# Delivery robot for hotels

**Who needs it and why**
- Hotels with one person on the night desk cannot spare them to carry orders to rooms. The robot rides the lift, phones the guest, hands over the order and returns to its dock.
- Our dealers deliver it by van (vertical jolts up to 2 g) and repair it on site with hand tools.

**What it carries**
- Two closed compartments of 10 kg each; each takes a 240 × 300 × 190 mm box.
- A guest reaches only their own order.
- Half a litre of spilt drink stays in its compartment.
- Opens by itself in 5 s, presses a trapped finger with 80 N at most, and reaches no more than 30 mm beyond its body when open.

**Where it drives**
- Indoors, on carpet, wood and tile.
- Passes a 550 mm opening; turns on the spot in a 750 mm circle.
- At most 550 mm deep, 1,100 mm high and 55 kg empty.
- Fully loaded: 1.2 m/s, 1:12 ramps, 10 mm lift sills, and a stop from full speed within 0.8 m on a dry floor.
- Notices feet, stairs, and table edges from 700 mm up.
- Stands still when switched off, yet one person can push it away for an hour, even with a flat battery.

**Power and interfaces**
- 24 V, 62 W on average, 9 hours a charge.
- Our dock has two sprung pins, 123 and 147 mm above the floor (5 A, 10 N each). The robot may arrive 30 mm off centre.
- Emergency stop for a 22 mm panel hole, IEC 60947-5-1.
- Battery changed on site in 15 minutes.

**Business**
- 3,000 a year; works cost under €3,200.
- We assemble service machines and run a light metal shop. Tooling must pay back within 9,000 robots, and two people assemble each robot by hand.

**Design reasoning**

I start from the loads. My mass budget is 45 kg empty, so 65 kg with both compartments full. A 1:12 ramp then pulls with 65 × 9.81 × 0.083 = 53 N. The body is tall and narrow, so keeping it upright and level matters more than drive power.

**Keeping a tall body level on uneven floors**

Turning on the spot calls for two driven wheels near the middle, with castors around them. The first layout I consider fixes the drive wheels to the frame and springs the castors. The payload would then press on the driven tyres, which is good for grip. But the front castors sit only 133 mm ahead of the axle. With 10 mm of castor travel the body leans 4.3°, its top moves 74 mm, and a level scanner 237 mm up looks into the floor 3.2 m away. That layout loses.

So the frame stands directly on four castors, at 132 mm each side and 178 mm front and rear, and each drive wheel is sprung. The wheel trails on a folded 8 mm steel rocker from a pivot 150 mm ahead of the axle. The coil is pressed 45 mm at 0.8 N/mm and the foam aid inside it 5 mm at 14 N/mm. That gives 36 + 70 N, and with the wheel's own weight about 140 N on each tyre. The aid also damps nodding. The pivot is only 61 mm above the floor, because each newton of braking takes 61/150 = 0.41 N off the tyres. The price is that grip does not grow with payload.

Hub motors of 5 N m (9 peak) need no gearbox or chain. The ramp asks 53 × 0.07 / 2 = 1.9 N m of each. At 191 rpm the 140 mm wheels run at 1.4 m/s. A 10 mm sill is harder: a 65 mm castor wheel needs a pull of 1.04 times its load. The front pair carries about 177 N, so that is 184 N, or 6.4 N m a wheel.

Each hub has a spring-applied 5 N m brake that holds when the current is off. Together they give 143 N at the tyres, against 53 N on the ramp. A button on the back frees them, from the pack or from a small reserve battery.

**Opening in front of a guest**

A hinged door as wide as this body swings out by well over 300 mm, against 30 allowed. A roller shutter stays inside, but 300 mm of 8 mm slats on a 40 mm core makes a 68 mm roll over each compartment, with many joints to wipe. I use two sliding doors instead. The lower one is set back 18 mm and rises behind the upper one; the upper one sinks in front of the lower. Only one compartment can be fully open at a time, which suits separate orders.

Driving a door at one edge would rack it, since the rails are 338 mm apart and the carriages only 45 mm long. Two motors per door would have to be kept in step and would cost twice. The cost aim decides for one worm motor with two shaft ends, turning a belt pulley at each edge through half shafts. One turn moves the door 80 mm, so the 280 mm stroke takes 3.5 s at 60 rpm. The worm holds the door without a brake. The current limit of 0.47 A gives 0.67 N m, or 53 N at the belts' 12.7 mm radius.

These drives set the width. From the middle outward come 140 mm of compartment, its wall, a 20 mm upright out to 165, a 4 mm door plate, rail and carriage out to 182, the lower door's steel arm, the upper door's arm out to 195, and the skin at 208.

**Seeing feet, stairs and tables**

A scanner on top would look over feet and bags. I put it in a 28 mm slot between base and column, where it sees about 240°. Two sensors look down from the slot's roof at the floor 0.3 to 0.9 m ahead of the castors. Two more look 15 to 60° upward and pick up a 700 mm table edge from 1.7 m away. A ribbon switch on the front of the skirt feels what they miss close to the floor, and a depth camera looks backward.

**What 3,000 a year allows**

The outer shells and compartment tubs are injection moulded with walls of about 3 mm. Thermoformed shells would have cheaper tools, but every boss and tongue would have to be bonded on by hand. The base is PC-ABS for knocks, the column ABS. Long faces get 0.6° of draft and bosses 1°; the base shells draw forward and rearward, so their sides open toward the middle.

The frame needs no moulds or dies, only jigs for drilling and welding. Steel and aluminium sheets are laser cut and folded, posts are cut from hexagon bar, and the four uprights are sawn from 20 × 20 profile. This is the second choice that serves the cost aim: castings would save screws but need tools for every deck. Motors, castors, rails, belts, sensors and computers are bought.

**Cables, assembly and the way to the battery**

No cable goes to a moving door. The base's leads rise ahead of the battery, run back above the deck and climb behind the compartments, so no fixed lead crosses the pack's way out. The leads to the cap have a 400 mm service loop.

The chassis is built first and closed by the scanner deck, which presses the wheel springs. Skirt and front shell follow, then decks, uprights and door plates, door drives, electronics, tubs, doors and covers. The battery goes in from behind at the end, just before the rear base shell. To change it, the dealer takes out four screws, unplugs the rear base shell, takes out two more screws, unplugs the pack and slides it out. A wheel drops out through the floor.

**Check against the brief**

- Size: met. Over strip and buttons it is 423 mm wide, 494 deep and 1,005 high. The turning circle is 644 mm. The limits are 550, 550, 1,100 and 750 mm.
- Mass: 45 kg by budget; to be weighed.
- Compartments: the box fits both. The tighter mouth is 280 mm wide with 199 mm between lip and lamp, and the shorter tub is 330 mm deep. The 10 kg loads are to be tested.
- Separate orders: met. The control moves a door only while the other is shut; with both halfway, both compartments would be partly open.
- Spills: met by calculation at rest and on a ramp, missed in a hard stop. The 25 mm lip holds nearly 2 litres on the level. Facing down a 1:12 ramp, with the tub's floor falling another 1° to the mouth, it holds 25 × 248 / 2 × 280 mm³ = 0.87 litre, less a little for the rounded corners; a 15 mm lip would hold only 15 × 149 / 2 × 280 mm³ = 0.3 litre. In a hard stop the nearly empty robot slows by 116 / 45 = 2.6 m/s². That tilts the drink by 0.26, or 0.28 with the floor's 1°, and the lip holds only 25 × 89 / 2 × 280 mm³ = 0.31 litre. A higher lip, for which the upper mouth leaves 9 mm above the box, or gentler braking has to be worked out before release. The lip's bond, and what slops over it in a hard stop, are to be tested.
- Doors: 3.5 s and nothing beyond the body, met. On a finger, 53 N plus about 16 N of door weight makes 69 N; to be tested.
- Speed and ramp: met by calculation. Loaded, the control brings it down ramps slowly, because braking tips it forwards; how slowly is to be tested.
- 10 mm sill: missed. Torque suffices, but the tyres need a friction of about 0.6 by estimate; to be tested. At the 0.5 reckoned with for stopping it fails, so the castors need larger wheels and more room to swivel in; how much has to be worked out. The drive wheels need √(70² − 60²) / 60 = 0.6 of their own to climb a square edge from rest, so they must meet it rolling: at 0.5 m/s even the empty robot carries 5.6 J, and lifting both against their springs takes 2 × (140 + 74) N × 0.01 m = 4.3 J. Reversing over even 5 mm needs about 0.7 when loaded, so the control takes sills only forwards, rolling at 0.5 m/s.
- Stopping: at a friction of 0.5 the tyres hold 116 N, which gives 0.55 m from 1.4 m/s before any delay; to be tested on carpet, wood and tile. On a wet floor it is about 0.85 m, so the control holds it to 1 m/s near stairs, which takes 0.85 / 1.4² = 0.43 m.
- Feet, stairs and tables: covered by layout ahead, to be tested; feet beside the rear corners missed. The touch strip covers only the front half, yet the rear corners swing out in a turn, where the scanner is blind. The rear half needs a strip too, which isn't in the model yet.
- Standing still: met. On the ramp the tyres hold 116 N at a friction of 0.5, against 53 N. Pushing when flat: 1.5 Ah at 0.55 A gives 2.7 hours at most; to be tested. The button must be held down all the while.
- Power: 24 V, met; 9 hours, missed with a worn pack. The 62 W average is to be measured; at that draw 25.2 V × 24 Ah lasts 9.8 hours, and a pack that has lost a tenth misses 9. Packs commonly serve until a fifth is gone, so it needs at least 62 × 9 / (25.2 × 0.8) = 28 Ah, and more if the draw measures higher. That costs weight, and room that has to be worked out: the pack's gate swings up close under the deck, and its lead bends close behind it.
- Dock: the contacts are 80 mm long, so the pins reach them at both heights. Their fixing screws sit 35 mm from the middle; at 25 mm, a robot within the 30 mm allowed could set a pin on a screw's end. Charging off centre is to be tested.
- Emergency stop: met. The 22.5 mm hole fits, and the button stands on the top cap behind the screen, about 1 m above the floor, between two ribs that take the push. On the front of the base, 157 mm up, people would have to stoop.
- Battery change, van jolts and assembly by two people: to be tested.
- Works cost and tooling payback: not costed; parts, tools and working hours must be priced before release.

The main weakness is tipping. Empty and braked, the robot goes over forwards at a steady push of about 50 N at the top. A longer footprint would help, but costs depth and turning room. The brief still leaves 56 mm of depth and 10 kg, so the front castors must move forward and ballast go low into the base; how much of each has to be worked out together with the sill and the stopping distance, since ballast adds no grip, then tested by pushing from all sides. The model that follows does not have the larger castor wheels, the larger pack, the rear touch strip, a cure for spills in a hard stop, the longer footprint or the ballast, and it cannot be released without them. A 50 N pull on the open upper door also moves its edge by an estimated 6 mm, still to be tested.

design.py (build123d, millimetres) builds the pieces and their assembly, and ends with product, the parts list, where each made piece names the folder of its shop programs. Its other words: bodies: what moves as one, the first standing still; joins: how the copies of a body hold; joints: a tree, each at 0 in the pose drawn; stops: copies that meet at the end of a range; couples: gears, screws, belts and cables; rolls: how it runs on the floor; springs: their two ends; cables: drawn only; order: each copy with the way it comes from, and how far; show: about six seconds of the product at work; along: threaded on before the wire is fixed; bends: pressed aside as the other moves; carries: the load of its use; yearly: how many are made in a year; spec: the ratings, loads, sizes and flows of such a product; drives: what moves each axis; tools: tool points with their payload. Part 1 of 4:

FILE: design.py
"""Hotel delivery robot: two sprung and braked hub wheels, four castors on the frame, two compartments behind two belt-driven sliding doors."""
import functools
import math

from build123d import *


# ---------------------------------------------------------------- skin
WIDTH, DEPTH, HEIGHT = 416, 490, 980
CROWN, CORNER = 1500, 80  # radii of front and rear, and of the corners, in plan
WALL, SEAM = 3, 0.6
DRAFT, BOSS_DRAFT = 0.6, 1  # degrees on long shell faces, and on bosses and trays
SKIRT_Z, BASE_Z, BASE_TOP, BASE_EDGE = 30, 58, 223, 5
SKIRT_PROUD, SKIRT_RIM = 1, 10
COLLAR_Z, SILL_Z, SILL_TOP = 251, 275, 283
NECK_NOSE, NECK_SIDE, NECK_INSET, NECK_WALL = (70, -116), (220, -40), 4, 2.6  # the wall behind the lidar
NECK_SCREW = (46, 243)  # x and z, on each side of the lidar
LIGHT_Z, LIGHT_TOP, LIGHT_X, LIGHT_END = 163, 183, 80, -152
CREASE_Z, CREASE_LEAN, SCOOP = 106, 36, 2  # the cheek under each light: where it fades, its slant, its depth
STOP_Y, STOP_BEZEL = 165, 40  # on the cap, behind the screen
STOP_HOLE = 22.5  # IEC 60947-5-1 panel hole, 22.3 +0.4
SONAR_Z, SONAR_PITCH, SONAR_D = 204, 27, 16
SIDE_SCREW_Y = 15  # in the base, behind each side seam
LIDAR_Y, LIDAR_FOOT, LIDAR_HEAD = -168, 92, 78
JAMB_Y, JAMB_X, SLOT_Z = 161, 199, 317
DOOR_EDGE = JAMB_Y + 1
DOOR_INSET, LOWER_DOOR_TOP, UPPER_DOOR_Z = 18, 595, 575
CAP_FRONT, CAP_SIDE, CAP_EDGE = 959, 927, 6
CAP_SLANT = (-219, -183)  # where the seam drops from the front to the sides
BUTTON_AT, BUTTON_HOLE = (70, -214), 16.2
SCREEN_Y, GLASS, PANEL = 10, (280, 185), (230, 150)  # 10.1 inch screen in the top
CAMERA_Y, CAMERA_PITCH = -212, 30
DOCK_Z, DOCK_PANEL, DOCK_Y = 118, (130, 100), 241  # flat for the charge contacts
CONTACT_Z, CONTACT_PITCH, CONTACT_HOLES, MAIN_SWITCH_Z = 135, 24, 70, 88
DEPTH_CAMERA_Z, DEPTH_CAMERA_PITCH = 196, 104
SPEAKER_Z, SPEAKER_PITCH = 815, 54
RELEASE_Z, VENT_ZS = 870, (350, 610)  # brake release button and vents in the rear shell
FLOOR_SENSOR_AT, FLOOR_SENSOR_DIP = (125, -203, 259.5), 30  # under the collar they see the floor 0.3 to 0.9 m ahead of the castors
SENSOR_SEAT, SENSOR_WINDOW, KERB = (30, 16), (40, 35), 5  # in the collar's floor
OVERHANG_SENSOR_AT, OVERHANG_RISE = (62, -226, 221), 38  # sunk in the lidar slot's floor, they see 15 to 60 degrees up: table tops and shelves
SENSOR_BODY, FLOOR_EYE, EYE_D, EYE_L, EYE_HOLE = (28, 12, 4), 8, 5, 10, 13
BUMP_STRIP_ZS, BUMP_STRIP_T = (33, 57.5), 1  # ribbon switch on the skirt's front half
SPRUE_HOLE = 10  # behind the contact block
FITTING_Y = 230  # seats of sonar, depth camera and speaker
SLOT_LIP_SHAPE = [(0, -9.5), (259, -9.5), (281, 0), (281, 5.5), (0, 5.5)]  # closes a jamb slot
TONGUE_Y, TONGUE = -120, (40, 2.5, 5)  # side panel's tongues in sill and cap
STRIP_YS, STRIP_ZS, STRIP_RIB, HOOK_Z = (-152, -118), (290, 725), 7.5, 690  # steel angle behind each jamb, hooked to the door plate
SHOE_AT, SHOE_PITCH, SHOE_WEB, SHOE_PLAY = (201, -168, 900), 30, (194.5, 197.5), 0.6  # the upper door's top corners hook behind the jambs
DOOR_PIN_X, DOOR_PIN_INSET, DOOR_PIN_D, DOOR_PIN_Z, DOOR_PIN_HOLE = 50, 10, 5, 953, 6  # the cap's pins enter the shut door's rim

# ---------------------------------------------------------------- chassis
TRACK, WHEEL_D, WHEEL_W = 320, 140, 45
AXLE_Y, AXLE_Z, AXLE_D, AXLE_FLATS = -45, WHEEL_D / 2, 15, 12
BRAKE_D, BRAKE_W = 84, 18.5
CASTOR_X, CASTOR_Y, CASTOR_D, CASTOR_W, CASTOR_TREAD = 132, 178, 65, 58, 16
CASTOR_H, TRAIL, CASTOR_HOLES, CASTOR_ROOM = 93, 15, 46, 57
WHEEL_ROOM = (85, 186, -97, 30)  # inside, outside, front, rear
BOTTOM_T, PLATE_T, BRACKET_T, TRAY_T = 5, 3, 2, 1.5
PLATE_Z = SKIRT_Z + WALL
PLATE_TOP = PLATE_Z + BOTTOM_T
BRIDGE_W, BRIDGE_LEG, BRIDGE_END, BRIDGE_HOLES = 70, 70, 192, (80, 40)
POST_X, POST_L, POST_FLATS, POST_THREAD, POST_DRILL = 180, 85, 17, 17, 22
DECK_Z = CASTOR_H + PLATE_T + POST_L
DECK_TOP = DECK_Z + PLATE_T
DECK_INSET, DECK_END = 11, 212
STAND, STAND_X, STAND_Y, STAND_PITCH = (15, 50, DECK_Z - PLATE_TOP), 76, -116, 32
# The frame stands on its four castors. Each drive wheel trails on a rocker from a low pivot, and is pressed on the floor with 140 N
PIVOT_Y, PIVOT_Z, PIVOT_D, ROCK = -195, 61, 15.95, 6.5  # ROCK: degrees each way, 17 mm at the wheel
PIVOT_X = BRIDGE_LEG - PLATE_T
ROCKER_T, ROCKER_X, ROCKER_BOSS, ROCKER_BELLY = 8, 53, 18.5, 52
SLEEVE_D, END_PLAY = 25, 0.2
BUSH_BORE, BUSH_D, BUSH_L, BUSH_FLANGE, BUSH_PRESS = 16, 18, 12, 1, 0.06
SLEEVE_X, SLEEVE_L = BUSH_FLANGE + END_PLAY / 2, PIVOT_X - 2 * BUSH_FLANGE - 1.5 * END_PLAY
# The soft coil follows the floor into dips; the stiff, damping aid inside it steadies the body against nodding
SPRING_X, SPRING_D, SPRING_WIRE, SPRING_COILS, SPRING_FREE = 96, 42, 2.5, 8, 125
SPRING_Z = CASTOR_H + ROCKER_T
SPRING_L = DECK_Z - SPRING_Z
AID_D, AID_BORE, AID_L, AID_PLATE = 32, 13.5, 85, 2
CARRIER_X, CARRIER_Z, CARRIER_PITCH, CARRIER_KEY = 105.5, 65, 60, (44, 8, 2)
CARRIER = (76, 25, CASTOR_H - CARRIER_Z)
CLAMP, CLAMP_PITCH = (52, 24, 6), 32  # its screws are tightened to 3.5 N m
BUFFER_D, BUFFER_L, BUMP_Y, DROOP_Y = 15, 10, -122, -60
BATTERY, BATTERY_Y, TRAY_H = (125, 160, 95), 97, 12  # it slides out rearward through the castor bridge; no fixed lead crosses its way
PAD, PAD_GAP, SIDE_GAP = (50, 30, 10), 7, 9  # foam pads, and what they are squeezed to
BATTERY_Z = PLATE_TOP + TRAY_H
BATTERY_FRONT, BATTERY_REAR, BATTERY_TOP = BATTERY_Y - BATTERY[1] / 2, BATTERY_Y + BATTERY[1] / 2, BATTERY_Z + BATTERY[2]
STRAP_Y, STRAP_W, STRAP_HOLES = 52, 32, (168, 18)
GATE_Y, GATE_W, GATE_SCREW, GATE_PAD_YS = BATTERY_REAR + PAD_GAP, 54, (15, 204), (88, 124, 160)
GATE_TOP = BATTERY_TOP + PAD_GAP + BRACKET_T
STRAP_H = GATE_TOP - PLATE_TOP
DRIVER, DRIVER_Y, DRIVER_HOLES = (150, 97, 31), -67, (140, 70)
DROP_X, DROP_Y, DROP_PITCH = 28, -224, 30
LIDAR_Z, LIDAR_HOLES, LIDAR_FEET = 205, 50, (126, 56)
SHELL_TAB_X, SHELL_TAB_Y, SHELL_TAB_Z = 95, 226, 202
SHELL_POST_AT, SHELL_POST_L, SHELL_POST_FLATS, SHELL_POST_THREAD = (165, -80), 37.7, 8, 10  # its upper screw is reached through the lidar slot
LIGHT_BOARD, LIGHT_BOARD_AT, LIGHT_HOLES = (80, 32), (128, -218, 163), [(-25, -11), (25, -11)]
BOARD_T, BOARD_MARGIN, STANDOFF = 1.6, 5, 10
TRUNK_Y, TRUNK_SLOT = 183, (140, 44)
GROMMET_HOLE, GROMMET_BORE, DECK_GROMMETS = 40, 32, [(-28, -45), (28, -45), (45, 187)]  # signals, drives, the pack's own lead
DECK_SADDLE_YS = (10, 70)
HATCH_AT, HATCH_PITCH, HATCH_SOCKET = (112, 186), 36, (22, 10, -12, 12)  # where the rear base shell's leads unplug

# ---------------------------------------------------------------- board panel behind the lower liner: x as seen from behind, y up from the floor
PANEL_HALF, PANEL_H, PANEL_ZS, PANEL_SCREW_ZS = 142, 32, (322, 620), (345, 597)
POWER_BOARD, POWER_AT, POWER_PROP = (160, 130), (-52, 398), (27, -53)  # a fifth standoff takes the push on fuses and plugs
SMALL_BOARD, SAFETY_BOARD, SAFETY_AT = (100, 70), (100, 90), (85, 390)
RESERVE, RESERVE_AT, RESERVE_PITCH = (96, 88, 20), (82, 484), 86
COMPUTER, COMPUTER_AT, COMPUTER_HOLES = (150, 100, 34), (-55, 565), (140, 70)

# ---------------------------------------------------------------- column
CARGO_Z, CARGO_T, SHELF_T = DECK_TOP + POST_L, 4, PLATE_T
CARGO_TOP = CARGO_Z + CARGO_T
PROFILE, UPRIGHT_L, UPRIGHT_X, UPRIGHT_YS, UPRIGHT_THREAD = 20, 628, 155, (-55, 110), 15
SLOT_LIP, PROFILE_CORE = 1.8, 4.2
PROFILE_SLOT = [(3.1, 0), (3.1, SLOT_LIP), (5.6, SLOT_LIP), (5.6, 3.3), (2.5, 6.4)]  # half of a 6 mm T-slot: across, deep
HEAD_Z = CARGO_TOP + UPRIGHT_L
HEAD_TOP = HEAD_Z + SHELF_T
BAYS, BAY_FLOOR, LINER_Y, LINER_HALF = [(280, 265, 330), (280, 230, 380)], 9, -188, 168  # 23 litres each
LINER_WING, LINER_GUARD, LIP_H, LIP_REACH = (179, 25), 193, 25, 16
STROKE = 280
SHELF_TOP = CAP_FRONT - STROKE - 24  # the open upper door lies 11 mm under its bay's lip
LINER_ZS, LINER_TOPS = (SILL_TOP, SHELF_TOP), (SHELF_TOP - 1, CAP_FRONT - 5)
LINER_SCREW_X, LINER_SCREW_ZS, LINER_REAR_SCREW = 100, [z - 15 for z in LINER_TOPS], (45, 22)
LINER_BACKS = [LINER_Y + bay[2] + WALL for bay in BAYS]
LINER_TAB_YS, LOOM_X, SADDLE_ZS = [y + 10 for y in LINER_BACKS], 84, (710, 850)
SIDE_TAB_X, SIDE_TAB_Y, REAR_TAB_X, REAR_TAB_Y = 185, JAMB_Y - WALL, 125, 218
COVER_LEVELS = (SILL_TOP + LINER_REAR_SCREW[1], SHELF_TOP + LINER_REAR_SCREW[1], HEAD_Z - 16)
SHELF_SCREW_Z, TAB_EDGE = LINER_SCREW_ZS[0], 9
LEDGE_D, LEDGE_L = 4, 16  # spring pins that the shelf's flanges stand on
LEDGE_Z = SHELF_SCREW_Z - TAB_EDGE - LEDGE_D / 2
HANGER_YS, HANGER_W = (-144, -30), 14  # the head plate's tongues, which the door plates hang on
CAP_POST, CAP_HOLES, CAP_SLIDE = 60, (256, 130), 9  # the cap slides forward in keyholes; two pillars clamp it there
CAP_WASHER, CAP_SHOULDER, CAP_PILLAR_AT = (18, 6.4, 0, 1.6), 5, (156, 134)
CAP_POST_Z = HEAD_TOP + CAP_WASHER[3]
CAP_CLIP_X, CAP_CLIP_YS, CAP_CLIP_Z = 36, (-55, 10, 75), HEIGHT - 10  # on the back of the screen
DOOR_BOARD_AT, HEAD_COMPUTER_AT, RADIO_AT, RADIO_PITCH = (-82, 160), (82, 160), (95, -135), 80

# ---------------------------------------------------------------- sockets, from the middle of each board
SOCKETS = {
    "power": {"left brake": (-65, -57), "right brake": (-55, -57), "drive": (-32, -55), "battery": (-10, -55), "charge": (40, -55), "main switch": (54, -57),
              "stop": (65, -56), "safety": (60, -5), "release": (-60, 56), "head": (-42, 56), "computer": (-27, 52), "reserve": (38, 56), "doors": (55, 56)},
    "safety": {"driver": (-30, -39), "right drop": (-16, -39), "left drop": (-4, -39), "left floor": (10, -39), "sonar": (26, -39), "power": (-43, 0),
               "right floor": (-31, 38), "computer": (-17, 38), "head": (-4, 38), "right overhang": (12, 38), "left overhang": (28, 38),
               "stop": (43, -27), "left light": (43, -13), "right light": (43, -1), "rear light": (43, 11), "bump strip": (43, 24)},
    "door": {"lower motor": (2, -29), "upper motor": (27, -29), "supply": (26, 27), "can": (4, 28), "upper lamp": (-12, 28), "lower lamp": (-24, 28),
             **{f"switch {k + 1}": (-43, 12 * k - 18) for k in range(4)}},
    "screen": {"camera": (-38, -16), "network": (-38, 0), "supply": (-38, 16), "radio": (38, -16), "button": (38, 0), "speaker": (38, 16), "screen": (0, -28)},
    "light": {"supply": (0, -5)},
}
BATTERY_SOCKET, PORT_PITCH = (47, 60), 24

# ---------------------------------------------------------------- door drives
BOW_Z, BOW_H = 345, 50
DOOR_PLATE_T = 4
RAIL_X = UPRIGHT_X + PROFILE / 2 + DOOR_PLATE_T
RAIL_YS, RAIL_L, RAIL_PITCH, RAIL_Z = (-125, -35), 325, 25, BOW_Z + STROKE / 2  # lower door, upper door; MGN12 rails
CARRIAGE_L, CARRIAGE_W, CARRIAGE_H, CARRIAGE_HOLES, CARRIAGE_THREAD = 45.4, 27, 13, 20, 3.5
STEEL_BLOCK_L, END_CAP_STEP = 32.4, 0.4  # a carriage is a steel block between two plastic end caps
BOW_X, PACKER_H = RAIL_X + CARRIAGE_H, 11
BOW_FRONTS, BOW_RADII = (-212, -231), (55, 70)
BOW_SCREWS = [(x, z) for x in (-100, 100) for z in (-10, 95)]
BELT_BEHIND, BELT_X, BELT_W = 47, 175, 6
BELT_PITCH, PULLEY_TEETH, BELT_BACK, BELT_LAND, BELT_TOOTH = 5, 16, 0.58, 0.42, 1.2  # T5, ISO 17396
PITCH_R = BELT_PITCH * PULLEY_TEETH / (2 * math.pi)
IDLER_Z, SHAFT_Z = 300, 930
CLAMP_SCREWS = [(-8, -10), (8, -10)]  # along the belt, and ahead of it
SHAFT_D, SHAFT_FLAT, SHAFT_FLAT_L, SHAFT_X, SHAFT_L = 8, 3, 10, 33, 155
BEARING_D, BEARING_W, BEARING_SEAT, JOURNAL_D = 16, 5, 16.02, 7.98  # F688; both rings slide on and are held by retaining compound
GEARBOX, GEARBOX_HOLES = (58, 40, 33), [(x, y) for x in (-35, 13) for y in (-15, 15)]
MOTOR_FEET, MOTOR_FOOT_OUT = (-35, 14), 20
COUPLING_X, COUPLING_L = 32, 24
END_STOP_D, LEAD_PITCH, CLIP_ZS = 10, 5.5, (430, 560, 760, 850)
SWITCH, SWITCH_SPOT, SWITCH_LAP = (26, 8), 3, 5  # at the stop the steel block covers only the switch's tip, and passes its sensing spot 2 mm before that
SWITCH_GAP = 0.7  # to the steel block; it is set with a feeler gauge
SWITCH_AHEAD = (CARRIAGE_W + SWITCH[1]) / 2 + SWITCH_GAP
PLATE_SCREW_ZS = (345, 485, 700, 880)

UP, DOWN, FRONT, REAR, RIGHT, LEFT = (0, 0, 1), (0, 0, -1), (0, -1, 0), (0, 1, 0), (1, 0, 0), (-1, 0, 0)
SIDES = (-1, 1)
CUT, KEEP = Mode.SUBTRACT, Mode.INTERSECT
ON_END = (Align.CENTER, Align.CENTER, Align.MIN)
SLOPE, BOSS_SLOPE = math.tan(math.radians(DRAFT)), math.tan(math.radians(BOSS_DRAFT))
NOSE, FAR = -DEPTH / 2, 260


def grid(dx, dy, x=0, y=0):
    return [(x + i * dx / 2, y + j * dy / 2) for i in SIDES for j in SIDES]


def both(*points):
    """Each point on the left and on the right."""
    return [(s * p[0], *p[1:]) for s in SIDES for p in points]


def board_holes(size, x=0, y=0):
    return grid(size[0] - 2 * BOARD_MARGIN, size[1] - 2 * BOARD_MARGIN, x, y)


SKIRT_SCREWS = grid(120, 452) + grid(386, 170)
TRIM_SCREWS = both((100, -168), (186, 50), (85, 195))
BASE_POSTS, CASTORS = grid(2 * POST_X, 2 * CASTOR_Y), grid(2 * CASTOR_X, 2 * CASTOR_Y)
STAND_SCREWS = grid(2 * STAND_X, STAND_PITCH, 0, STAND_Y)
CARRIER_SCREWS = [(CARRIER_X, AXLE_Y + s * CARRIER_PITCH / 2) for s in SIDES]
BUMP_BUFFERS, DROOP_BUFFERS = [both((ROCKER_X + ROCKER_T / 2, y)) for y in (BUMP_Y, DROOP_Y)]
FRONT_SLOT_POSTS, REAR_SLOT_POSTS = both((SPRING_X, AXLE_Y)), both((POST_X, 120))  # the front ones stand on the springs
SLOT_POSTS = FRONT_SLOT_POSTS + REAR_SLOT_POSTS
UPRIGHTS = both(*[(UPRIGHT_X, y) for y in UPRIGHT_YS])
BRIDGE_SCREWS = [p for end in SIDES for p in grid(*BRIDGE_HOLES, 0, end * CASTOR_Y)]
STRAP_SCREWS, DRIVER_SCREWS = grid(*STRAP_HOLES, 0, STRAP_Y), grid(*DRIVER_HOLES[::-1], 0, DRIVER_Y)
GATE_SCREWS, SHELL_POSTS = both(GATE_SCREW), both(SHELL_POST_AT)
DROP_SCREWS = both(*[(DROP_X + s * DROP_PITCH / 2, DROP_Y) for s in SIDES])
LIDAR_SCREWS, COMPUTER_SCREWS = grid(*LIDAR_FEET, 0, LIDAR_Y), grid(*COMPUTER_HOLES, *COMPUTER_AT)
HATCH_SCREWS = [(HATCH_AT[0] + s * HATCH_PITCH / 2, HATCH_AT[1]) for s in SIDES]
SIDE_SCREW_X = WIDTH / 2 + (JAMB_Y - SIDE_SCREW_Y) * SLOPE
POWER_HOLES = board_holes(POWER_BOARD) + [POWER_PROP]
PANEL_STANDOFFS = [(POWER_AT[0] + x, POWER_AT[1] + y) for x, y in POWER_HOLES] + board_holes(SAFETY_BOARD, *SAFETY_AT)
RESERVE_SCREWS = [(RESERVE_AT[0] + s * RESERVE_PITCH / 2, RESERVE_AT[1]) for s in SIDES]
PANEL_SCREWS = both(*[(UPRIGHT_X, z) for z in PANEL_SCREW_ZS])
HEAD_STANDOFFS = board_holes(SMALL_BOARD, *DOOR_BOARD_AT) + board_holes(SMALL_BOARD, *HEAD_COMPUTER_AT)
CAP_SCREWS, CAP_PILLARS = grid(*CAP_HOLES, 0, SCREEN_Y), both(CAP_PILLAR_AT)
RADIO_SCREWS = [(RADIO_AT[0] + s * RADIO_PITCH / 2, RADIO_AT[1]) for s in SIDES]
SHAFT_YS = [y + BELT_BEHIND for y in RAIL_YS]
BOW_ZS = (BOW_Z, BOW_Z + STROKE)
MOTOR_SCREWS = [(-s * (GEARBOX[2] / 2 + MOTOR_FOOT_OUT), y - s * u) for s, y in zip(SIDES, SHAFT_YS) for u in MOTOR_FEET]
RAIL_SCREWS = [(y, RAIL_Z + k * 3 * RAIL_PITCH) for y in RAIL_YS for k in range(-2, 3)]
END_STOPS = [(y, RAIL_Z + s * (STROKE + CARRIAGE_L + END_STOP_D) / 2) for y in RAIL_YS for s in SIDES]
END_SWITCHES = [(y - SWITCH_AHEAD, RAIL_Z + s * ((STROKE + STEEL_BLOCK_L + SWITCH[0]) / 2 - SWITCH_LAP)) for y in RAIL_YS for s in SIDES]
BOW_HOLES = grid(CARRIAGE_HOLES, CARRIAGE_HOLES) + [(u, BELT_BEHIND - PITCH_R + v) for u, v in CLAMP_SCREWS]  # up, and behind the rail


# ---------------------------------------------------------------- features
def at(x, y, z, up=UP, along=None):
    """A place whose z axis points along up."""
    return Plane((x, y, z), x_dir=along or (UP if up[0] else RIGHT), z_dir=up).location


def front_plane(y):
    """Sketch plane seen from the front: x to the right, y up."""
    return Plane.XZ.offset(-y)


def rod(d, z0, z1, mode=Mode.ADD):
    with Locations((0, 0, z0)):
        Cylinder(d / 2, z1 - z0, align=ON_END, mode=mode)


def block(length, width, z0, z1, x=0, y=0, mode=Mode.ADD):
    with Locations((x, y, z0)):
        Box(length, width, z1 - z0, align=ON_END, mode=mode)


def taper(d0, d1, z0, z1, mode=Mode.ADD):
    with Locations((0, 0, z0)):
        Cone(d0 / 2, d1 / 2, z1 - z0, align=ON_END, mode=mode)


def holes(places, d, z0=-10, z1=10):
    with Locations(*places):
        rod(d, z0, z1, CUT)


def bosses(places, length, screw):
    """Drafted bosses for thread-forming screws; each place is on a boss's free end."""
    deep = min(length, 5.5 * screw)
    with Locations(*places):
        taper(2 * screw + 2 * length * BOSS_SLOPE, 2 * screw, -length, 0)
        taper(0.8 * screw - 2 * deep * SLOPE, 0.8 * screw, -deep, 0, CUT)


def wells(places, length, skin, floor=WALL, screw=4.5):
    """Sunk screw seats, trimmed by the outer form; each place is under a seat's floor."""
    with BuildPart(mode=Mode.PRIVATE) as cups:
        with Locations(*places):
            taper(14, 14 + 4 * length * BOSS_SLOPE, 0, length)
        add(skin, mode=KEEP)
    add(cups.part)
    with Locations(*places):
        taper(9.5, 9.5 + 4 * length * BOSS_SLOPE, floor, length + floor, CUT)
        rod(screw, 0, floor, CUT)


def outline(*corners):
    """A polygon; a third number rounds that corner."""
    with BuildSketch() as sketch:
        Polygon(*[c[:2] for c in corners], align=None)
        for x, y, radius in (c for c in corners if len(c) == 3):
            fillet(sketch.vertices().sort_by_distance((x, y, 0))[0], radius)
    return sketch.sketch


def symmetric(*half):
    """The corners of the right half, followed by their mirror images."""
    return [*half, *[(-c[0], *c[1:]) for c in reversed(half)]]


def turned(*corners):
    """Revolves a section of (radius, z) corners about z."""
    revolve((Plane.XZ * outline(*corners)).faces(), Axis.Z)


def bend_radius(t):
    return t if t <= 3 else 1.25 * t


def fold(t, foot, high, wide):
    """A folded tab: its outer face lies on x = 0, its foot runs back along -x on z = 0."""
    r = bend_radius(t)
    with BuildPart() as tab:
        extrude(Plane.XZ * outline((-foot, 0), (0, 0, r + t), (0, high), (-t, high), (-t, t, r), (-foot, t)), wide / 2, both=True)
        fillet(tab.edges().filter_by(Axis.X).group_by(Axis.Z)[-1], 3)
    return tab.part


def tabs(points, facing, t, level, wide, hole, pitch=0):
    """Tabs folded from a plate that lies on z = 0, with one or two holes at a level above or below it."""
    up, z = (UP, 0) if level > 0 else (DOWN, t)
    with Locations(*[at(x, y, z, up, facing) for x, y in points]):
        add(fold(t, 20, abs(level - z) + TAB_EDGE, wide))
        holes([at(0, u, abs(level - z), RIGHT) for u in {-pitch / 2, pitch / 2}], hole, -t, 0)


def hat(half, high, end, t):
    """Section of a top-hat bracket whose feet lie on y = 0; half is over the legs."""
    r = bend_radius(t)
    return outline(*symmetric((half - t, high - t, r), (half - t, 0, r + t), (end, 0), (end, t), (half, t, r), (half, high, r + t)))


# ---------------------------------------------------------------- the skin's forms; shells share their origin, on the floor under the middle
def plan(inset=0, flare=0):
    """The body's outline from above; flare opens the sides toward the middle, as draft for the base shells."""
    cx, hub = WIDTH / 2 - CORNER, CROWN - DEPTH / 2
    turn, lean, r = math.asin(cx / (CROWN - CORNER)), math.radians(flare), CORNER - inset
    cy = (CROWN - CORNER) * math.cos(turn) - hub
    a, m, b = [(cx + r * math.sin(t), cy + r * math.cos(t)) for t in (turn, math.pi / 4, math.pi / 2 - lean)]
    with BuildSketch() as sketch:
        with BuildLine():
            for s in SIDES:
                ThreePointArc((-a[0], s * a[1]), (0, s * (DEPTH / 2 - inset)), (a[0], s * a[1]))
                waist = [(s * (b[0] + b[1] * math.tan(lean)), 0)] if flare else []
                Polyline((s * b[0], -b[1]), *waist, (s * b[0], b[1]))
                for e in SIDES:
                    ThreePointArc(*[(s * x, e * y) for x, y in (a, m, b)])
        make_face()
    return sketch.sketch


def face_y(x, inset=0):
    """How far the crowned front or rear lies from the middle at x."""
    return math.sqrt((CROWN - inset) ** 2 - x * x) - CROWN + DEPTH / 2


def column(inset, z0=0, z1=HEIGHT, top_inset=None, flare=0):
    with BuildPart() as form:
        if top_inset is None:
            extrude(Pos(0, 0, z0) * plan(inset, flare), z1 - z0, dir=UP)
        else:
            loft([Pos(0, 0, z0) * plan(inset, flare), Pos(0, 0, z1) * plan(top_inset, flare)], ruled=True)
    return form.part


def side_prism(*corners):
    """A side view of (y, z) corners, drawn through the whole width."""
    with BuildPart() as form:
        extrude(Plane.YZ * outline(*corners), FAR, both=True)
    return form.part


def band(z0, z1, end, rake=1):
    """The heights z0 to z1 at the nose, opening by the draft as far back as end; with rake -1 both edges rise together."""
    ahead, back = (NOSE + FAR) * SLOPE, (end - NOSE) * SLOPE
    return side_prism((-FAR, z0 + rake * ahead), (end, z0 - rake * back), (end, z1 + back), (-FAR, z1 - ahead))


def cap_seam(lift):
    """Side view of the seam between upper door and cap, from the jamb forward."""
    front, side = CAP_SLANT
    return [(-DOOR_EDGE, CAP_SIDE + lift), (side + lift / 2, CAP_SIDE + lift - (side + DOOR_EDGE) * SLOPE, 10 - lift),
            (front + lift / 2, CAP_FRONT + lift, 8 + lift), (-FAR, CAP_FRONT + lift - (FAR + front) * SLOPE)]


def light_window(grow, end):
    """The right light strip's outline, drawn back from the front with draft."""
    lean = math.radians(CREASE_LEAN)
    with BuildPart() as form:
        sections = []
        for y in (NOSE - 5, end):
            g = grow - (y - NOSE) * SLOPE
            z0, z1 = LIGHT_Z - g, LIGHT_TOP + g
            x0, x1 = [LIGHT_X - g / math.cos(lean) + (z - LIGHT_Z) * math.tan(lean) for z in (z0, z1)]
            sections.append(front_plane(y) * outline((x0, z0), (FAR, z0), (FAR, z1), (x1, z1, 10 + g)))
        loft(sections, ruled=True)
    return form.part


@functools.cache
def base_form(inset):
    """Half of the base, facing the front; its edges are parallel, so that it slides out between skirt and neck."""
    with BuildPart() as form:
        add(column(inset, flare=DRAFT))
        add(band(BASE_Z + SEAM - 3 * inset, BASE_TOP - inset, -SEAM / 2, -1), mode=KEEP)
        rim = form.faces().sort_by(Axis.Z)[-1].edges().sort_by(Axis.Y)[:-1]
        fillet(rim, BASE_EDGE - inset)
    return form.part


@functools.cache
def lit_form(inset):
    """Half of the base with the rebates for its two light strips."""
    with BuildPart() as rebate:
        add(light_window(inset, LIGHT_END + inset))
        add(column(inset + WALL, flare=DRAFT), mode=CUT)
    with BuildPart() as form:
        add(base_form(inset))
        add([rebate.part, rebate.part.mirror(Plane.YZ)], mode=CUT)
    return form.part


@functools.cache
def front_form(inset):
    """The base's front half with its cheeks."""
    lean, z0, z1 = math.tan(math.radians(CREASE_LEAN)), CREASE_Z - 10, LIGHT_Z + 5
    x, y, end = LIGHT_X + 1 - (LIGHT_Z - z0) * lean, -face_y(LIGHT_X) + 1.2 * inset, LIGHT_END + inset
    deep = [inset + SCOOP * (z - CREASE_Z) / (LIGHT_Z - CREASE_Z) for z in (z0 - 1, z1 + 1)]
    with BuildPart() as cheek:
        foot = outline((x - 12, y - 8), (FAR, y - 8), (FAR, end - 2), (x + 12, end - 2), (x + 12, y + 8))
        extrude(Pos(0, 0, z0) * foot, (z1 - z0) * math.hypot(1, lean), dir=Vector(lean, 0, 1).normalized())
        add(column(deep[0], z0 - 1, z1 + 1, deep[1], DRAFT), mode=CUT)
    with BuildPart() as form:
        add(lit_form(inset))
        add([cheek.part, cheek.part.mirror(Plane.YZ)], mode=CUT)
    return form.part


@functools.cache
def rear_form(inset):
    """The base's rear half with the flat for the dock, facing the front."""
    with BuildPart() as form:
        add(lit_form(inset))
        with BuildSketch(front_plane(NOSE - 1)):
            with Locations((0, DOCK_Z)):
                RectangleRounded(DOCK_PANEL[0] + 2.2 * inset, DOCK_PANEL[1] + 2.2 * inset, 12 + inset)
        extrude(amount=NOSE - 1 + DOCK_Y - inset, taper=20, mode=CUT)
    return form.part


@functools.cache
def skirt_form(inset):
    with BuildPart() as form:
        add(column(inset - SKIRT_PROUD / 2, SKIRT_Z + inset, BASE_Z + WALL, inset - SKIRT_PROUD, DRAFT))
        if not inset:
            fillet(form.edges().group_by(Axis.Z)[0], WALL)
    return form.part


@functools.cache
def cap_form(inset):
    with BuildPart() as form:
        add(column(inset, CAP_SIDE, HEIGHT - inset, inset + (HEIGHT - CAP_SIDE) * BOSS_SLOPE))
        fillet(form.edges().group_by(Axis.Z)[-1], CAP_EDGE - inset)
    return form.part


@functools.cache
def upper_door_form(inset):
    with BuildPart() as form:
        add(column(inset))
        add(band(UPPER_DOOR_Z + inset, CAP_FRONT - 2 * SEAM - inset, -DOOR_EDGE), mode=KEEP)
    return form.part


@functools.cache
def lower_door_form(inset):
    with BuildPart() as form:
        add(column(DOOR_INSET + inset))
        add(band(SILL_TOP + 1.5 + inset, LOWER_DOOR_TOP - inset, -DOOR_EDGE), mode=KEEP)
    return form.part


@functools.cache
def back_form(inset):
    """The column's rear shell, facing the front."""
    with BuildPart() as form:
        add(column(inset))
        add(band(SILL_TOP + 2 * SEAM + inset, CAP_SIDE - 2 * SEAM - inset, -JAMB_Y - SEAM), mode=KEEP)
    return form.part


def neck_plan(inset):
    (x0, y0), (x1, y1) = NECK_NOSE, NECK_SIDE
    with BuildSketch() as sketch:
        add(plan(NECK_INSET + inset))
        add(outline(*symmetric((x0, y0 + inset, 60), (x1, y1 + 1.2 * inset), (x1, FAR))), mode=KEEP)
        fillet([v for v in sketch.vertices() if abs(v.X) > POST_X and v.Y < 0], 16 - inset)
    return sketch.sketch


def ribs(xs, z0, z1, inset, high):
    """Upright ribs behind a crowned face."""
    for x in xs:
        with BuildSketch(front_plane(-face_y(x, inset + WALL - 1))) as root:
            with Locations((x, (z0 + z1) / 2)):
                Rectangle(1.8, z1 - z0)
        extrude(root.sketch, -high - 1, taper=BOSS_DRAFT)


def face_bosses(points, seat, screw, inset=0):
    """Bosses from a crowned face back to y = seat, at (x, z)."""
    for x, z in points:
        bosses([at(x, seat, z, REAR)], face_y(x, inset + WALL - 0.8) + seat, screw)


def light_fittings(inset):
    """The light's way to each lens, and the bosses for its board, which reach out to inset."""
    with BuildSketch(front_plane(NOSE)) as ways:
        with Locations(*both((146, (LIGHT_Z + LIGHT_TOP) / 2))):
            SlotOverall(96, 10)
    extrude(ways.sketch, -60, mode=CUT)
    x, y, z = LIGHT_BOARD_AT
    with BuildPart(mode=Mode.PRIVATE) as seats:
        bosses([at(*p, REAR) for p in both(*[(x + u, y, z + v) for u, v in LIGHT_HOLES])], 24, 2.9)
        add(column(inset), mode=KEEP)
    add(seats.part)


def sensor_seat(z, behind=0):
    """The corner (y, z) on the leaning face of a floor sensor's seat, or behind it."""
    dip = math.radians(FLOOR_SENSOR_DIP)
    return FLOOR_SENSOR_AT[1] - (z - FLOOR_SENSOR_AT[2]) * math.tan(dip) + behind / math.cos(dip), z


# ---------------------------------------------------------------- moulded shells
def make_skirt():
    with BuildPart() as skirt:
        add(skirt_form(0))
        add(skirt_form(WALL), mode=CUT)
        above = band(BASE_Z, BASE_TOP, 0, -1)
        add([above, above.mirror(Plane.XZ)], mode=CUT)
        with BuildSketch(Plane.XY.offset(SKIRT_Z)):
            add(plan(SKIRT_RIM))
            with Locations(*SKIRT_SCREWS):
                Circle(11, mode=CUT)
            with Locations(*grid(2 * CASTOR_X, 2 * CASTOR_Y)):
                Circle(CASTOR_ROOM)
            Rectangle(2 * WHEEL_ROOM[1], 2 * CASTOR_Y)
        extrude(amount=WALL, mode=CUT)
        holes(SKIRT_SCREWS, 4.5, SKIRT_Z, PLATE_Z)
        block(3, 10, BASE_Z - 3, BASE_Z + 1, 0, NOSE, CUT)  # the bump strip's lead
        with BuildPart():  # ribs that back the base shells' lower edges
            with BuildSketch(Plane.XY.offset(PLATE_Z - 1)):
                with Locations(*[p for x in (30, 100) for p in grid(2 * x, 2 * face_y(x, 4))]):
                    Rectangle(2.2, 6.6)
                with Locations(*grid(WIDTH - 6, 80)):
                    Rectangle(6.6, 2.2)
            extrude(amount=BASE_Z - PLATE_Z + 9, taper=DRAFT)
            with BuildPart(mode=CUT):
                add(column(-WALL, BASE_Z - WALL, BASE_TOP))
                add(column(WALL + 0.3, BASE_Z - WALL, BASE_TOP, 3 * WALL, DRAFT), mode=CUT)
    return skirt.part


OVERHANG_SENSORS = [at(*p, FRONT) * Rot(-OVERHANG_RISE, 0, 0) for p in both(OVERHANG_SENSOR_AT)]
EYE_HOLES = both((OVERHANG_SENSOR_AT[0], OVERHANG_SENSOR_AT[1] - 1))


def front_base_moulding():
    (x0, y0), (x1, y1) = NECK_NOSE, NECK_SIDE
    r, edge = LIDAR_FOOT / 2 + 2, WIDTH / 2 - 16
    with BuildPart() as shell:
        add(front_form(0))
        add(front_form(WALL), mode=CUT)
        with BuildSketch(Plane.XY.offset(BASE_TOP - 6)):  # open round the lidar and under the neck
            add(outline(*symmetric((r - 1, LIDAR_Y - r, r - 1), (r + 1, y0 + 12), (edge, y1 + 2), (edge + 1, 1))))
        extrude(amount=12, mode=CUT)
        light_fittings(WALL + 0.8)
        face_bosses(both((SONAR_PITCH + 3, SONAR_Z)), -FITTING_Y, 2.9)
        root = -face_y(SHELL_TAB_X, WALL - 1)
        with BuildSketch(front_plane(root)):  # ribs that bear on the deck's tabs, with locating pins
            with Locations(*both((SHELL_TAB_X, SHELL_TAB_Z))):
                Rectangle(2.4, 18)
        extrude(amount=root + SHELL_TAB_Y, taper=BOSS_DRAFT)
        with Locations(*[at(s * SHELL_TAB_X, root, SHELL_TAB_Z, REAR) for s in SIDES]):
            taper(4.4, 3.8, 0, 18)
            taper(3.8, 2, 18, 21)
        with BuildPart():  # two ribs with leaning ends seat each overhang sensor
            with BuildSketch(front_plane(-face_y(OVERHANG_SENSOR_AT[0], WALL - 1))):
                with Locations(*both(*[(OVERHANG_SENSOR_AT[0] + s * 9, BASE_TOP - 8) for s in SIDES])):
                    Rectangle(2.2, 12.4)
            extrude(amount=-30, taper=DRAFT)
            with Locations(OVERHANG_SENSORS[0]):
                block(WIDTH, DEPTH, -EYE_L, FAR, mode=KEEP)
    return shell.part


def make_front_base_shell():
    with BuildPart() as shell:
        add(front_base_moulding())
        holes(SHELL_POSTS, 4.5, BASE_TOP - 6, BASE_TOP + 6)  # drilled after moulding
        holes([at(s * SONAR_PITCH / 2, NOSE, SONAR_Z, FRONT) for s in SIDES], SONAR_D + 0.4)  # drilled, one of them where the sprue stood
        holes(EYE_HOLES, EYE_HOLE, BASE_TOP - 6, BASE_TOP + 6)  # drilled after moulding
    return shell.part


def rear_base_moulding():
    with BuildPart() as shell:
        add(rear_form(0))
        add(rear_form(WALL), mode=CUT)
        add(column(14, BASE_TOP - 6, BASE_TOP + 6, flare=DRAFT), mode=CUT)
        wells([at(s * SHELL_TAB_X, -SHELL_TAB_Y, SHELL_TAB_Z, FRONT) for s in SIDES], 20, column(1))
        light_fittings(WALL - 0.8)
        face_bosses(both((DEPTH_CAMERA_PITCH / 2, DEPTH_CAMERA_Z)), -FITTING_Y, 2.9)
        with BuildSketch(front_plane(NOSE - 1)):
            with Locations((0, DEPTH_CAMERA_Z)):
                SlotOverall(77, 17)
            with Locations((0, MAIN_SWITCH_Z)):
                Circle(BUTTON_HOLE / 2)
            with Locations(*grid(CONTACT_HOLES, CONTACT_PITCH, 0, CONTACT_Z)):
                Circle(1.7)
            with Locations(*[(0, CONTACT_Z + s * CONTACT_PITCH / 2) for s in SIDES]):  # the leads, soldered to the contacts
                Circle(3)
            with Locations(*both((108, DOCK_Z - 10))):  # vents
                with GridLocations(0, 10, 1, 7):
                    SlotOverall(44, 3.5)
        extrude(amount=-14, mode=CUT)
    return shell.part


def make_rear_base_shell():
    with BuildPart() as shell:
        add(rear_base_moulding())
        holes([at(s * SIDE_SCREW_X, -SIDE_SCREW_Y, SHELL_TAB_Z, RIGHT) for s in SIDES], 4.5)  # drilled after moulding
        holes([at(0, -DOCK_Y, CONTACT_Z, FRONT)], SPRUE_HOLE)
    return shell.part


def make_right_lens():
    with BuildPart() as lens:
        add(light_window(-0.2, LIGHT_END - 0.2))
        add(column(0, flare=DRAFT), mode=KEEP)
        add(column(WALL - 0.05, flare=DRAFT), mode=CUT)
    return lens.part


def make_left_lens():
    with BuildPart() as lens:
        mirror(make_right_lens(), Plane.YZ)
    return lens.part


FLOOR_SENSORS = [at(*p, FRONT) * Rot(FLOOR_SENSOR_DIP, 0, 0) for p in both(FLOOR_SENSOR_AT)]


NECK_LEAN = (COLLAR_Z - NECK_SCREW[1]) * SLOPE
NECK_FACE, NECK_BACK = NECK_NOSE[1] + NECK_LEAN, NECK_NOSE[1] + NECK_WALL - NECK_LEAN  # at its screws


def collar_moulding():
    lean = (COLLAR_Z - BASE_TOP) * SLOPE
    with BuildPart() as collar:
        add(column(0.5, COLLAR_Z, SILL_Z, 0))
        fillet(collar.edges().group_by(Axis.Z)[0], WALL)
        with BuildPart() as neck:
            loft([Pos(0, 0, BASE_TOP) * neck_plan(lean), Pos(0, 0, COLLAR_Z + 1) * neck_plan(0)], ruled=True)
            loft([Pos(0, 0, BASE_TOP) * neck_plan(NECK_WALL - lean), Pos(0, 0, COLLAR_Z + 1) * neck_plan(NECK_WALL)], ruled=True, mode=CUT)
            below = band(BASE_Z, BASE_TOP + SEAM, 0)
            add([below, below.mirror(Plane.XZ)], mode=CUT)
        add(column(WALL + 0.5, COLLAR_Z + WALL, SILL_Z, WALL), mode=CUT)
        bosses([(x, y, CARGO_Z) for x, y in TRIM_SCREWS], CARGO_Z - COLLAR_Z - WALL, 3.5)
        for grow, z, mode in ((2.5, COLLAR_Z + WALL, Mode.ADD), (0, COLLAR_Z, CUT)):  # kerbed ways for posts and trunk keep spills out of the base
            with BuildSketch(Plane.XY.offset(z)):
                with Locations(*SLOT_POSTS):
                    Circle(POST_FLATS / 2 + 2.5 + grow)
                with Locations((0, TRUNK_Y)):
                    RectangleRounded(TRUNK_SLOT[0] + 2 * grow, TRUNK_SLOT[1] + 2 * grow, 10 + grow)
            extrude(amount=COLLAR_Z + WALL + KERB - z, taper=BOSS_DRAFT if grow else -BOSS_DRAFT, mode=mode)
        top = COLLAR_Z + SENSOR_SEAT[1]
        seat = outline(sensor_seat(COLLAR_Z), sensor_seat(COLLAR_Z, WALL), sensor_seat(top, WALL), sensor_seat(top))
        for x, _, _ in both(FLOOR_SENSOR_AT):  # a window and a leaning seat for each floor sensor
            block(*SENSOR_WINDOW, COLLAR_Z, COLLAR_Z + WALL, x, sensor_seat(COLLAR_Z)[0] - SENSOR_WINDOW[1] / 2, CUT)
            extrude(Plane.YZ.offset(x) * seat, SENSOR_SEAT[0] / 2, both=True)
        with Locations(*FLOOR_SENSORS):
            block(FLOOR_EYE + 0.4, 20, -WALL, 0, 0, 5.8, CUT)
    return collar.part


def make_collar():
    with BuildPart() as collar:
        add(collar_moulding())
        holes([at(x, NECK_FACE, z, FRONT) for x, z in both(NECK_SCREW)], 4.5)  # drilled after moulding
    return collar.part


def make_sill():
    with BuildPart() as sill:
        add(column(0, SILL_Z + SEAM, SILL_TOP, 0.2))
        fillet(sill.edges().group_by(Axis.Z)[-1], 1.5)
        add(column(WALL, SILL_Z + SEAM, SILL_TOP - WALL, WALL + 0.2), mode=CUT)
        wells([(x, y, CARGO_TOP) for x, y in TRIM_SCREWS], SILL_TOP - CARGO_TOP - 1, column(0), screw=4)
        with BuildSketch(Plane.XY.offset(SILL_TOP)):  # ways for uprights, tabs, tongues and trunk
            with Locations((0, 7)):
                RectangleRounded(2 * RAIL_X, 310, 6)
            with Locations(*both((SIDE_TAB_X - 6, SIDE_TAB_Y - 2))):
                Rectangle(40, 12)
            with Locations(*both((REAR_TAB_X, REAR_TAB_Y - CARGO_T / 2))):
                RectangleRounded(34, 8, 2)
            with Locations(*both((JAMB_X + TONGUE[1] / 2, TONGUE_Y))):
                Rectangle(TONGUE[1] + 0.6, TONGUE[0] + 2)
            with Locations((0, TRUNK_Y - 10)):
                RectangleRounded(TRUNK_SLOT[0], 70, 10)
        extrude(amount=-WALL, mode=CUT)
    return sill.part


def make_right_side_panel():
    z0, z1, deep = SILL_TOP + SEAM, CAP_SIDE - SEAM, WIDTH / 2 - JAMB_X
    with BuildPart() as panel:
        with BuildSketch(Plane.YZ.offset(JAMB_X)):
            with Locations((0, (z0 + z1) / 2)):
                Rectangle(2 * JAMB_Y, z1 - z0)
        extrude(amount=deep, taper=BOSS_DRAFT)
        fillet(panel.edges().group_by(Axis.X)[-1].filter_by(Axis.Z), 1)
        with BuildSketch(Plane.YZ.offset(JAMB_X)):
            with Locations((0, (z0 + z1) / 2)):
                Rectangle(2 * SIDE_TAB_Y, z1 - z0 - 2 * WALL)
        extrude(amount=deep - WALL, taper=BOSS_DRAFT, mode=CUT)
        with BuildSketch(Plane.YZ.offset(JAMB_X)):  # the jamb closes in under the slot
            with Locations((WALL / 2 - JAMB_Y, (z0 + SLOT_Z) / 2)):
                Rectangle(WALL, SLOT_Z - z0)
        extrude(amount=WIDTH / 2 - DOOR_INSET - JAMB_X, taper=BOSS_DRAFT)
        with BuildSketch(Plane.YZ.offset(JAMB_X)):  # a guard keeps fingers from the belts
            with Locations((WALL / 2 - JAMB_Y, z0)):
                Rectangle(WALL, BOW_Z - BOW_H / 2 - 8 - z0, align=(Align.CENTER, Align.MIN))
        extrude(amount=RAIL_X + 1 - JAMB_X, taper=BOSS_DRAFT)
        with BuildSketch(Plane.YZ.offset(WIDTH / 2 - WALL)):  # ribs
            with Locations(((JAMB_Y + STRIP_YS[1]) / 2, (z0 + z1) / 2)):
                with GridLocations(0, 130, 1, 4):
                    Rectangle(JAMB_Y - STRIP_YS[1] - 24, 1.8)
        extrude(amount=-5, taper=BOSS_DRAFT)
        for z in (z0 - TONGUE[2], z1 - 1):
            block(TONGUE[1], TONGUE[0], z, z + TONGUE[2] + 1, JAMB_X + TONGUE[1] / 2, TONGUE_Y)
        with BuildSketch(front_plane(SIDE_TAB_Y)):  # forked lugs
            with Locations(*[(SIDE_TAB_X, z) for z in COVER_LEVELS]):
                add(outline((-6, -6), (JAMB_X - SIDE_TAB_X, -8), (JAMB_X - SIDE_TAB_X, 8), (-6, 6), (-6, 2.4), (2.3, 2.2, 2), (2.3, -2.2, 2), (-6, -2.4)))
        extrude(amount=-WALL)
    return panel.part


def make_left_side_panel():
    with BuildPart() as panel:
        mirror(make_right_side_panel(), Plane.YZ)
    return panel.part

def make_rear_shell():
    with BuildPart() as shell:
        add(back_form(0))
        add([back_form(WALL), column(11)], mode=CUT)
        wells([at(s * REAR_TAB_X, -REAR_TAB_Y, z, FRONT) for s in SIDES for z in COVER_LEVELS], 26, column(1))
        ribs((-80, 80), SILL_TOP + 20, CAP_SIDE - 20, 0, 8)
        face_bosses(grid(SPEAKER_PITCH, SPEAKER_PITCH, 0, SPEAKER_Z), -FITTING_Y, 3.5)
        with BuildSketch(front_plane(NOSE - 1)):  # speaker grille
            with Locations((0, SPEAKER_Z)):
                with GridLocations(0, 7, 1, 7):
                    SlotOverall(40, 3)
            with Locations(*[(0, z) for z in VENT_ZS]):  # air rises past the board panel
                with GridLocations(56, 7, 2, 7):
                    SlotOverall(48, 3)
            with Locations((0, RELEASE_Z)):
                Circle(BUTTON_HOLE / 2)
        extrude(amount=-8, mode=CUT)
    return shell.part


DOOR_PINS = both((DOOR_PIN_X, -face_y(DOOR_PIN_X, DOOR_PIN_INSET)))
SHOE_SCREWS = grid(2 * SHOE_AT[0], SHOE_PITCH, 0, SHOE_AT[2])


def upper_door_moulding():
    with BuildPart() as door:
        add(upper_door_form(0))
        add([upper_door_form(WALL), column(DOOR_INSET - 3)], mode=CUT)
        jamb, foot, knee, _ = cap_seam(-2 * SEAM)
        beyond = (2 * knee[0] - foot[0], 2 * knee[1] - foot[1])
        add(side_prism(jamb, foot, beyond, (jamb[0], beyond[1])), mode=CUT)  # the clipped corners
        ribs((-70, 0, 70), UPPER_DOOR_Z + 12, CAP_FRONT - 19, 0, 7)
        with BuildPart():  # level ribs carry a pull on the top edge across to the shoes
            with BuildSketch(front_plane(NOSE + WALL - 1)):
                with Locations((0, SHOE_AT[2])):
                    with GridLocations(0, 20, 1, 5):
                        Rectangle(WIDTH, 2)
            extrude(amount=-40, taper=DRAFT)
            add(column(WALL - 0.8), mode=KEEP)
            add(column(DOOR_INSET - 3), mode=CUT)
        face_bosses([(x, BOW_ZS[1] + z) for x, z in BOW_SCREWS], BOW_FRONTS[1], 3.5)
        with BuildPart():  # the shoes' bosses, joined fully to the wall
            with BuildSketch(front_plane(SHOE_AT[1])):
                with Locations(*grid(2 * SHOE_AT[0] + 6, SHOE_PITCH, 0, SHOE_AT[2])):
                    SlotCenterToCenter(6, 5.8)
            extrude(amount=30, taper=-DRAFT)
            add(column(WALL - 0.8), mode=KEEP)
        with Locations(*[at(x, SHOE_AT[1], z, REAR) for x, z in SHOE_SCREWS]):
            taper(2, 2.3, -14, 0, CUT)
    return door.part


def make_upper_door():
    with BuildPart() as door:
        add(upper_door_moulding())
        holes(DOOR_PINS, DOOR_PIN_HOLE, DOOR_PIN_Z, CAP_FRONT)  # drilled after moulding
    return door.part


SHOE_EAR, SHOE_LIP, SHOE_LIP_W = 2.5, SHOE_PLAY - SIDE_TAB_Y - SHOE_AT[1], 16


def make_door_shoe():  # its ears bear on the door's bosses at z = 0, its lip slides behind the jamb; x points outward
    (x0, x1), half, tip = [x - SHOE_AT[0] for x in SHOE_WEB], SHOE_PITCH / 2 + 4, 3.2
    with BuildPart() as shoe:
        with BuildSketch():
            with Locations(((x0 + x1) / 2, 0)):
                Rectangle(x1 - x0, 2 * half)
        extrude(amount=SHOE_LIP + WALL, taper=DRAFT)
        for s in SIDES:
            block(tip - x0 - 1, 7, 0, SHOE_EAR, (tip + x0 + 1) / 2, s * SHOE_PITCH / 2)
        with BuildSketch(Plane.XY.offset(SHOE_LIP)):
            with Locations(((tip + x0 + 1) / 2, 0)):
                RectangleRounded(tip - x0 - 1, SHOE_LIP_W, 1)
        extrude(amount=WALL, taper=BOSS_DRAFT)
        holes([(0, s * SHOE_PITCH / 2) for s in SIDES], 3.2)
    return shoe.part


def make_lower_door():
    with BuildPart() as door:
        add(lower_door_form(0))
        add([lower_door_form(WALL), column(DOOR_INSET + 10)], mode=CUT)
        ribs((-70, 0, 70), SILL_TOP + 14, LOWER_DOOR_TOP - 12, DOOR_INSET, 7)
        face_bosses([(x, BOW_ZS[0] + z) for x, z in BOW_SCREWS], BOW_FRONTS[0], 3.5, DOOR_INSET)
    return door.part


def make_top_cap():
    seat, toes = HEIGHT - 2, (-90, -30, 30, 90)
    with BuildPart() as cap:
        add(cap_form(0))
        add(cap_form(WALL), mode=CUT)
        add(side_prism((-FAR, CAP_SIDE - 9), (-DOOR_EDGE, CAP_SIDE - 9), *cap_seam(SEAM / 2)), mode=CUT)
        with BuildSketch(Plane.XY.offset(HEIGHT - WALL)):  # the screen's seat
            with Locations((0, SCREEN_Y)):
                RectangleRounded(GLASS[0] + 7, GLASS[1] + 7, 13.5)
        extrude(amount=seat - HEIGHT)
        with BuildSketch(Plane.XY.offset(seat)):
            with Locations((0, SCREEN_Y)):
                RectangleRounded(GLASS[0] + 1, GLASS[1] + 1, 10.5)
        extrude(amount=WALL, mode=CUT)
        with BuildSketch(Plane.XY.offset(seat)):
            with Locations((0, SCREEN_Y)):
                RectangleRounded(PANEL[0] + 2, PANEL[1] + 2, 2)
        extrude(amount=-WALL, mode=CUT)
        wells([(x, y, CAP_POST_Z + CAP_POST) for x, y in CAP_SCREWS], seat - CAP_POST_Z - CAP_POST - 1, column(0))
        with Locations(*CAP_PILLARS):  # bosses for M4 heat-set inserts
            taper(9, 9.5, HEAD_TOP + CAP_POST, HEIGHT - WALL)
            rod(5, HEAD_TOP + CAP_POST, HEIGHT - WALL, CUT)
        bosses([at(s * CAMERA_PITCH / 2, CAMERA_Y, HEIGHT - 12, DOWN) for s in SIDES], 9.5, 2.9)
        holes([(0, CAMERA_Y, HEIGHT), (*BUTTON_AT, HEIGHT)], BUTTON_HOLE)
        holes([(0, STOP_Y, HEIGHT)], STOP_HOLE)
        with BuildSketch(Plane.XY.offset(HEIGHT - WALL + 0.5)):  # ribs that take the push on the stop button
            with Locations(*both((20, 177.4))):
                Rectangle(2, 130)
        extrude(amount=-10.5, taper=DRAFT)
        with BuildSketch(Plane.XY.offset(HEIGHT - WALL + 0.5)):  # ribs that hold the side panels' tongues
            with Locations(*both(*[(JAMB_X + TONGUE[1] + 2, TONGUE_Y + s * 12) for s in SIDES])):
                Rectangle(4.6, 2.4)
            with Locations(*[(x, face_y(x, 7.8)) for x in toes]):
                Rectangle(2.2, 11)
        extrude(amount=CAP_SIDE + WALL - HEIGHT, taper=DRAFT)
        with BuildSketch(Plane.XY.offset(HEIGHT - WALL + 0.5)):  # toes that the rear shell's rim stands behind
            with Locations(*[(x, face_y(x, 16)) for x in toes]):
                Rectangle(2.6, 10)
        extrude(amount=CAP_SIDE - WALL - HEIGHT, taper=DRAFT)
        with BuildSketch(Plane.XY.offset(HEIGHT - WALL + 0.5)):  # ribs that back the door's pins
            with Locations(*[(x, y + 10) for x, y in DOOR_PINS]):
                Rectangle(2, 20)
        extrude(amount=CAP_FRONT + 1 + WALL - HEIGHT, taper=DRAFT)
        with Locations(*[(x, y, DOOR_PIN_Z) for x, y in DOOR_PINS]):
            taper(DOOR_PIN_D - 2, DOOR_PIN_D, 0, 2)
            taper(DOOR_PIN_D, DOOR_PIN_D + 0.5, 2, HEIGHT - WALL + 0.5 - DOOR_PIN_Z)
    return cap.part


def liner_form(bay, wall):
    """A compartment's room, or with wall its outside; the mouth is on y = 0."""
    wide, high, deep = BAYS[bay]
    with BuildPart() as form:
        sections = [front_plane(y) * Pos(0, BAY_FLOOR + high / 2) * outline(*symmetric(*[(wide / 2 + g, s * (high / 2 + g), 22 + g) for s in SIDES]))
                    for y, g in ((0, wall), (deep + wall, wall - deep * BOSS_SLOPE))]
        loft(sections, ruled=True)
        fillet(form.edges().group_by(Axis.Y)[-1], 2 + wall)
    return form.part


def liner(bay):
    (_, high, deep), foot = BAYS[bay], LINER_ZS[bay]
    top, reach = LINER_TOPS[bay] - foot, LINER_TAB_YS[bay] - LINER_Y
    with BuildPart() as tub:
        add(liner_form(bay, WALL))
        block(2 * LINER_HALF, WALL, 0, top, 0, WALL / 2)
        for s in SIDES:  # wings that keep fingers from the door drives
            ends = [front_plane(y) * Pos(s * (x - WALL / 2), 0) * outline(*symmetric((WALL / 2 - g, g), (WALL / 2 - g, top - g)))
                    for x, y, g in ((LINER_HALF, WALL, 0), (*LINER_WING, 0.3))]
            loft(ends, ruled=True)
            if bay:  # above the bows they turn out behind the lower door, and leave only a slot for the shoe
                (x, y), jamb = LINER_WING, -JAMB_Y - LINER_Y
                guard = [(x - WALL + 0.3, y), (x - 0.3, y), (x - 0.2, jamb), (LINER_GUARD, jamb), (LINER_GUARD, jamb + WALL), (x - WALL + 0.5, jamb + WALL)]
                extrude(Pos(0, 0, 1) * outline(*[(s * u, v) for u, v in guard]), top - 2, dir=UP)
        for x in (-70, 0, 70):  # runners under the floor
            ends = [front_plane(y) * outline(*[(x + u, z) for u, z in symmetric((half, rise), (half, BAY_FLOOR + 6))])
                    for y, half, rise in ((WALL, 2.2, 0), (165, 0.6, 165 * SLOPE))]
            loft(ends, ruled=True)
        add(liner_form(bay, 0), mode=CUT)
        holes([at(s * LINER_SCREW_X, 0, LINER_SCREW_ZS[bay] - foot, FRONT) for s in SIDES], 4.5)
        bosses([at(x, reach, z, REAR) for x, z in both(LINER_REAR_SCREW)], reach - deep - WALL + 0.5, 3.5)
        holes([at(-LOOM_X, deep, high - 6, REAR)], 8)  # the lamp's lead
    return tub.part


def make_liner():
    return liner(0)


def make_upper_liner():
    return liner(1)


def make_bay_lip():  # bonded across a liner's mouth, it keeps in what rolls, slides or is spilt
    wide, top = BAYS[0][0] + 12, BAY_FLOOR + LIP_H
    with BuildPart() as lip:
        with BuildSketch(front_plane(0)):
            with Locations((0, (top + 1) / 2)):
                Rectangle(wide, top - 1)
        extrude(amount=WALL, taper=BOSS_DRAFT)
        with BuildSketch(front_plane(0)):  # the threshold that loads are slid over
            with Locations((0, top - WALL / 2)):
                Rectangle(wide, WALL)
        extrude(amount=LIP_REACH, taper=BOSS_DRAFT)
        fillet(lip.edges().group_by(Axis.Y)[0], 1)
    return lip.part


def make_contact_block():
    with BuildPart() as pad:
        with BuildSketch():
            RectangleRounded(96, 50, 8)
        extrude(amount=2, taper=2)
        with BuildSketch(Plane.XY.offset(2)):
            with GridLocations(0, CONTACT_PITCH, 1, 2):
                SlotOverall(85, 17)
                SlotOverall(80.6, 12.6, mode=CUT)
        extrude(amount=1.5)
        holes(grid(CONTACT_HOLES, CONTACT_PITCH), 3.4)
        holes([(0, s * CONTACT_PITCH / 2) for s in SIDES], 6)
    return pad.part


def belt_teeth(first, count, play=0):
    """Corners (along the pitch line, inside it) of a run of T5 teeth."""
    tooth = [(-1.32 - play, 0), (-0.88 - play, BELT_TOOTH), (0.88 + play, BELT_TOOTH), (1.32 + play, 0)]
    return [((first + k + 0.5) * BELT_PITCH + u, BELT_LAND + v + play) for k in range(count) for u, v in tooth]
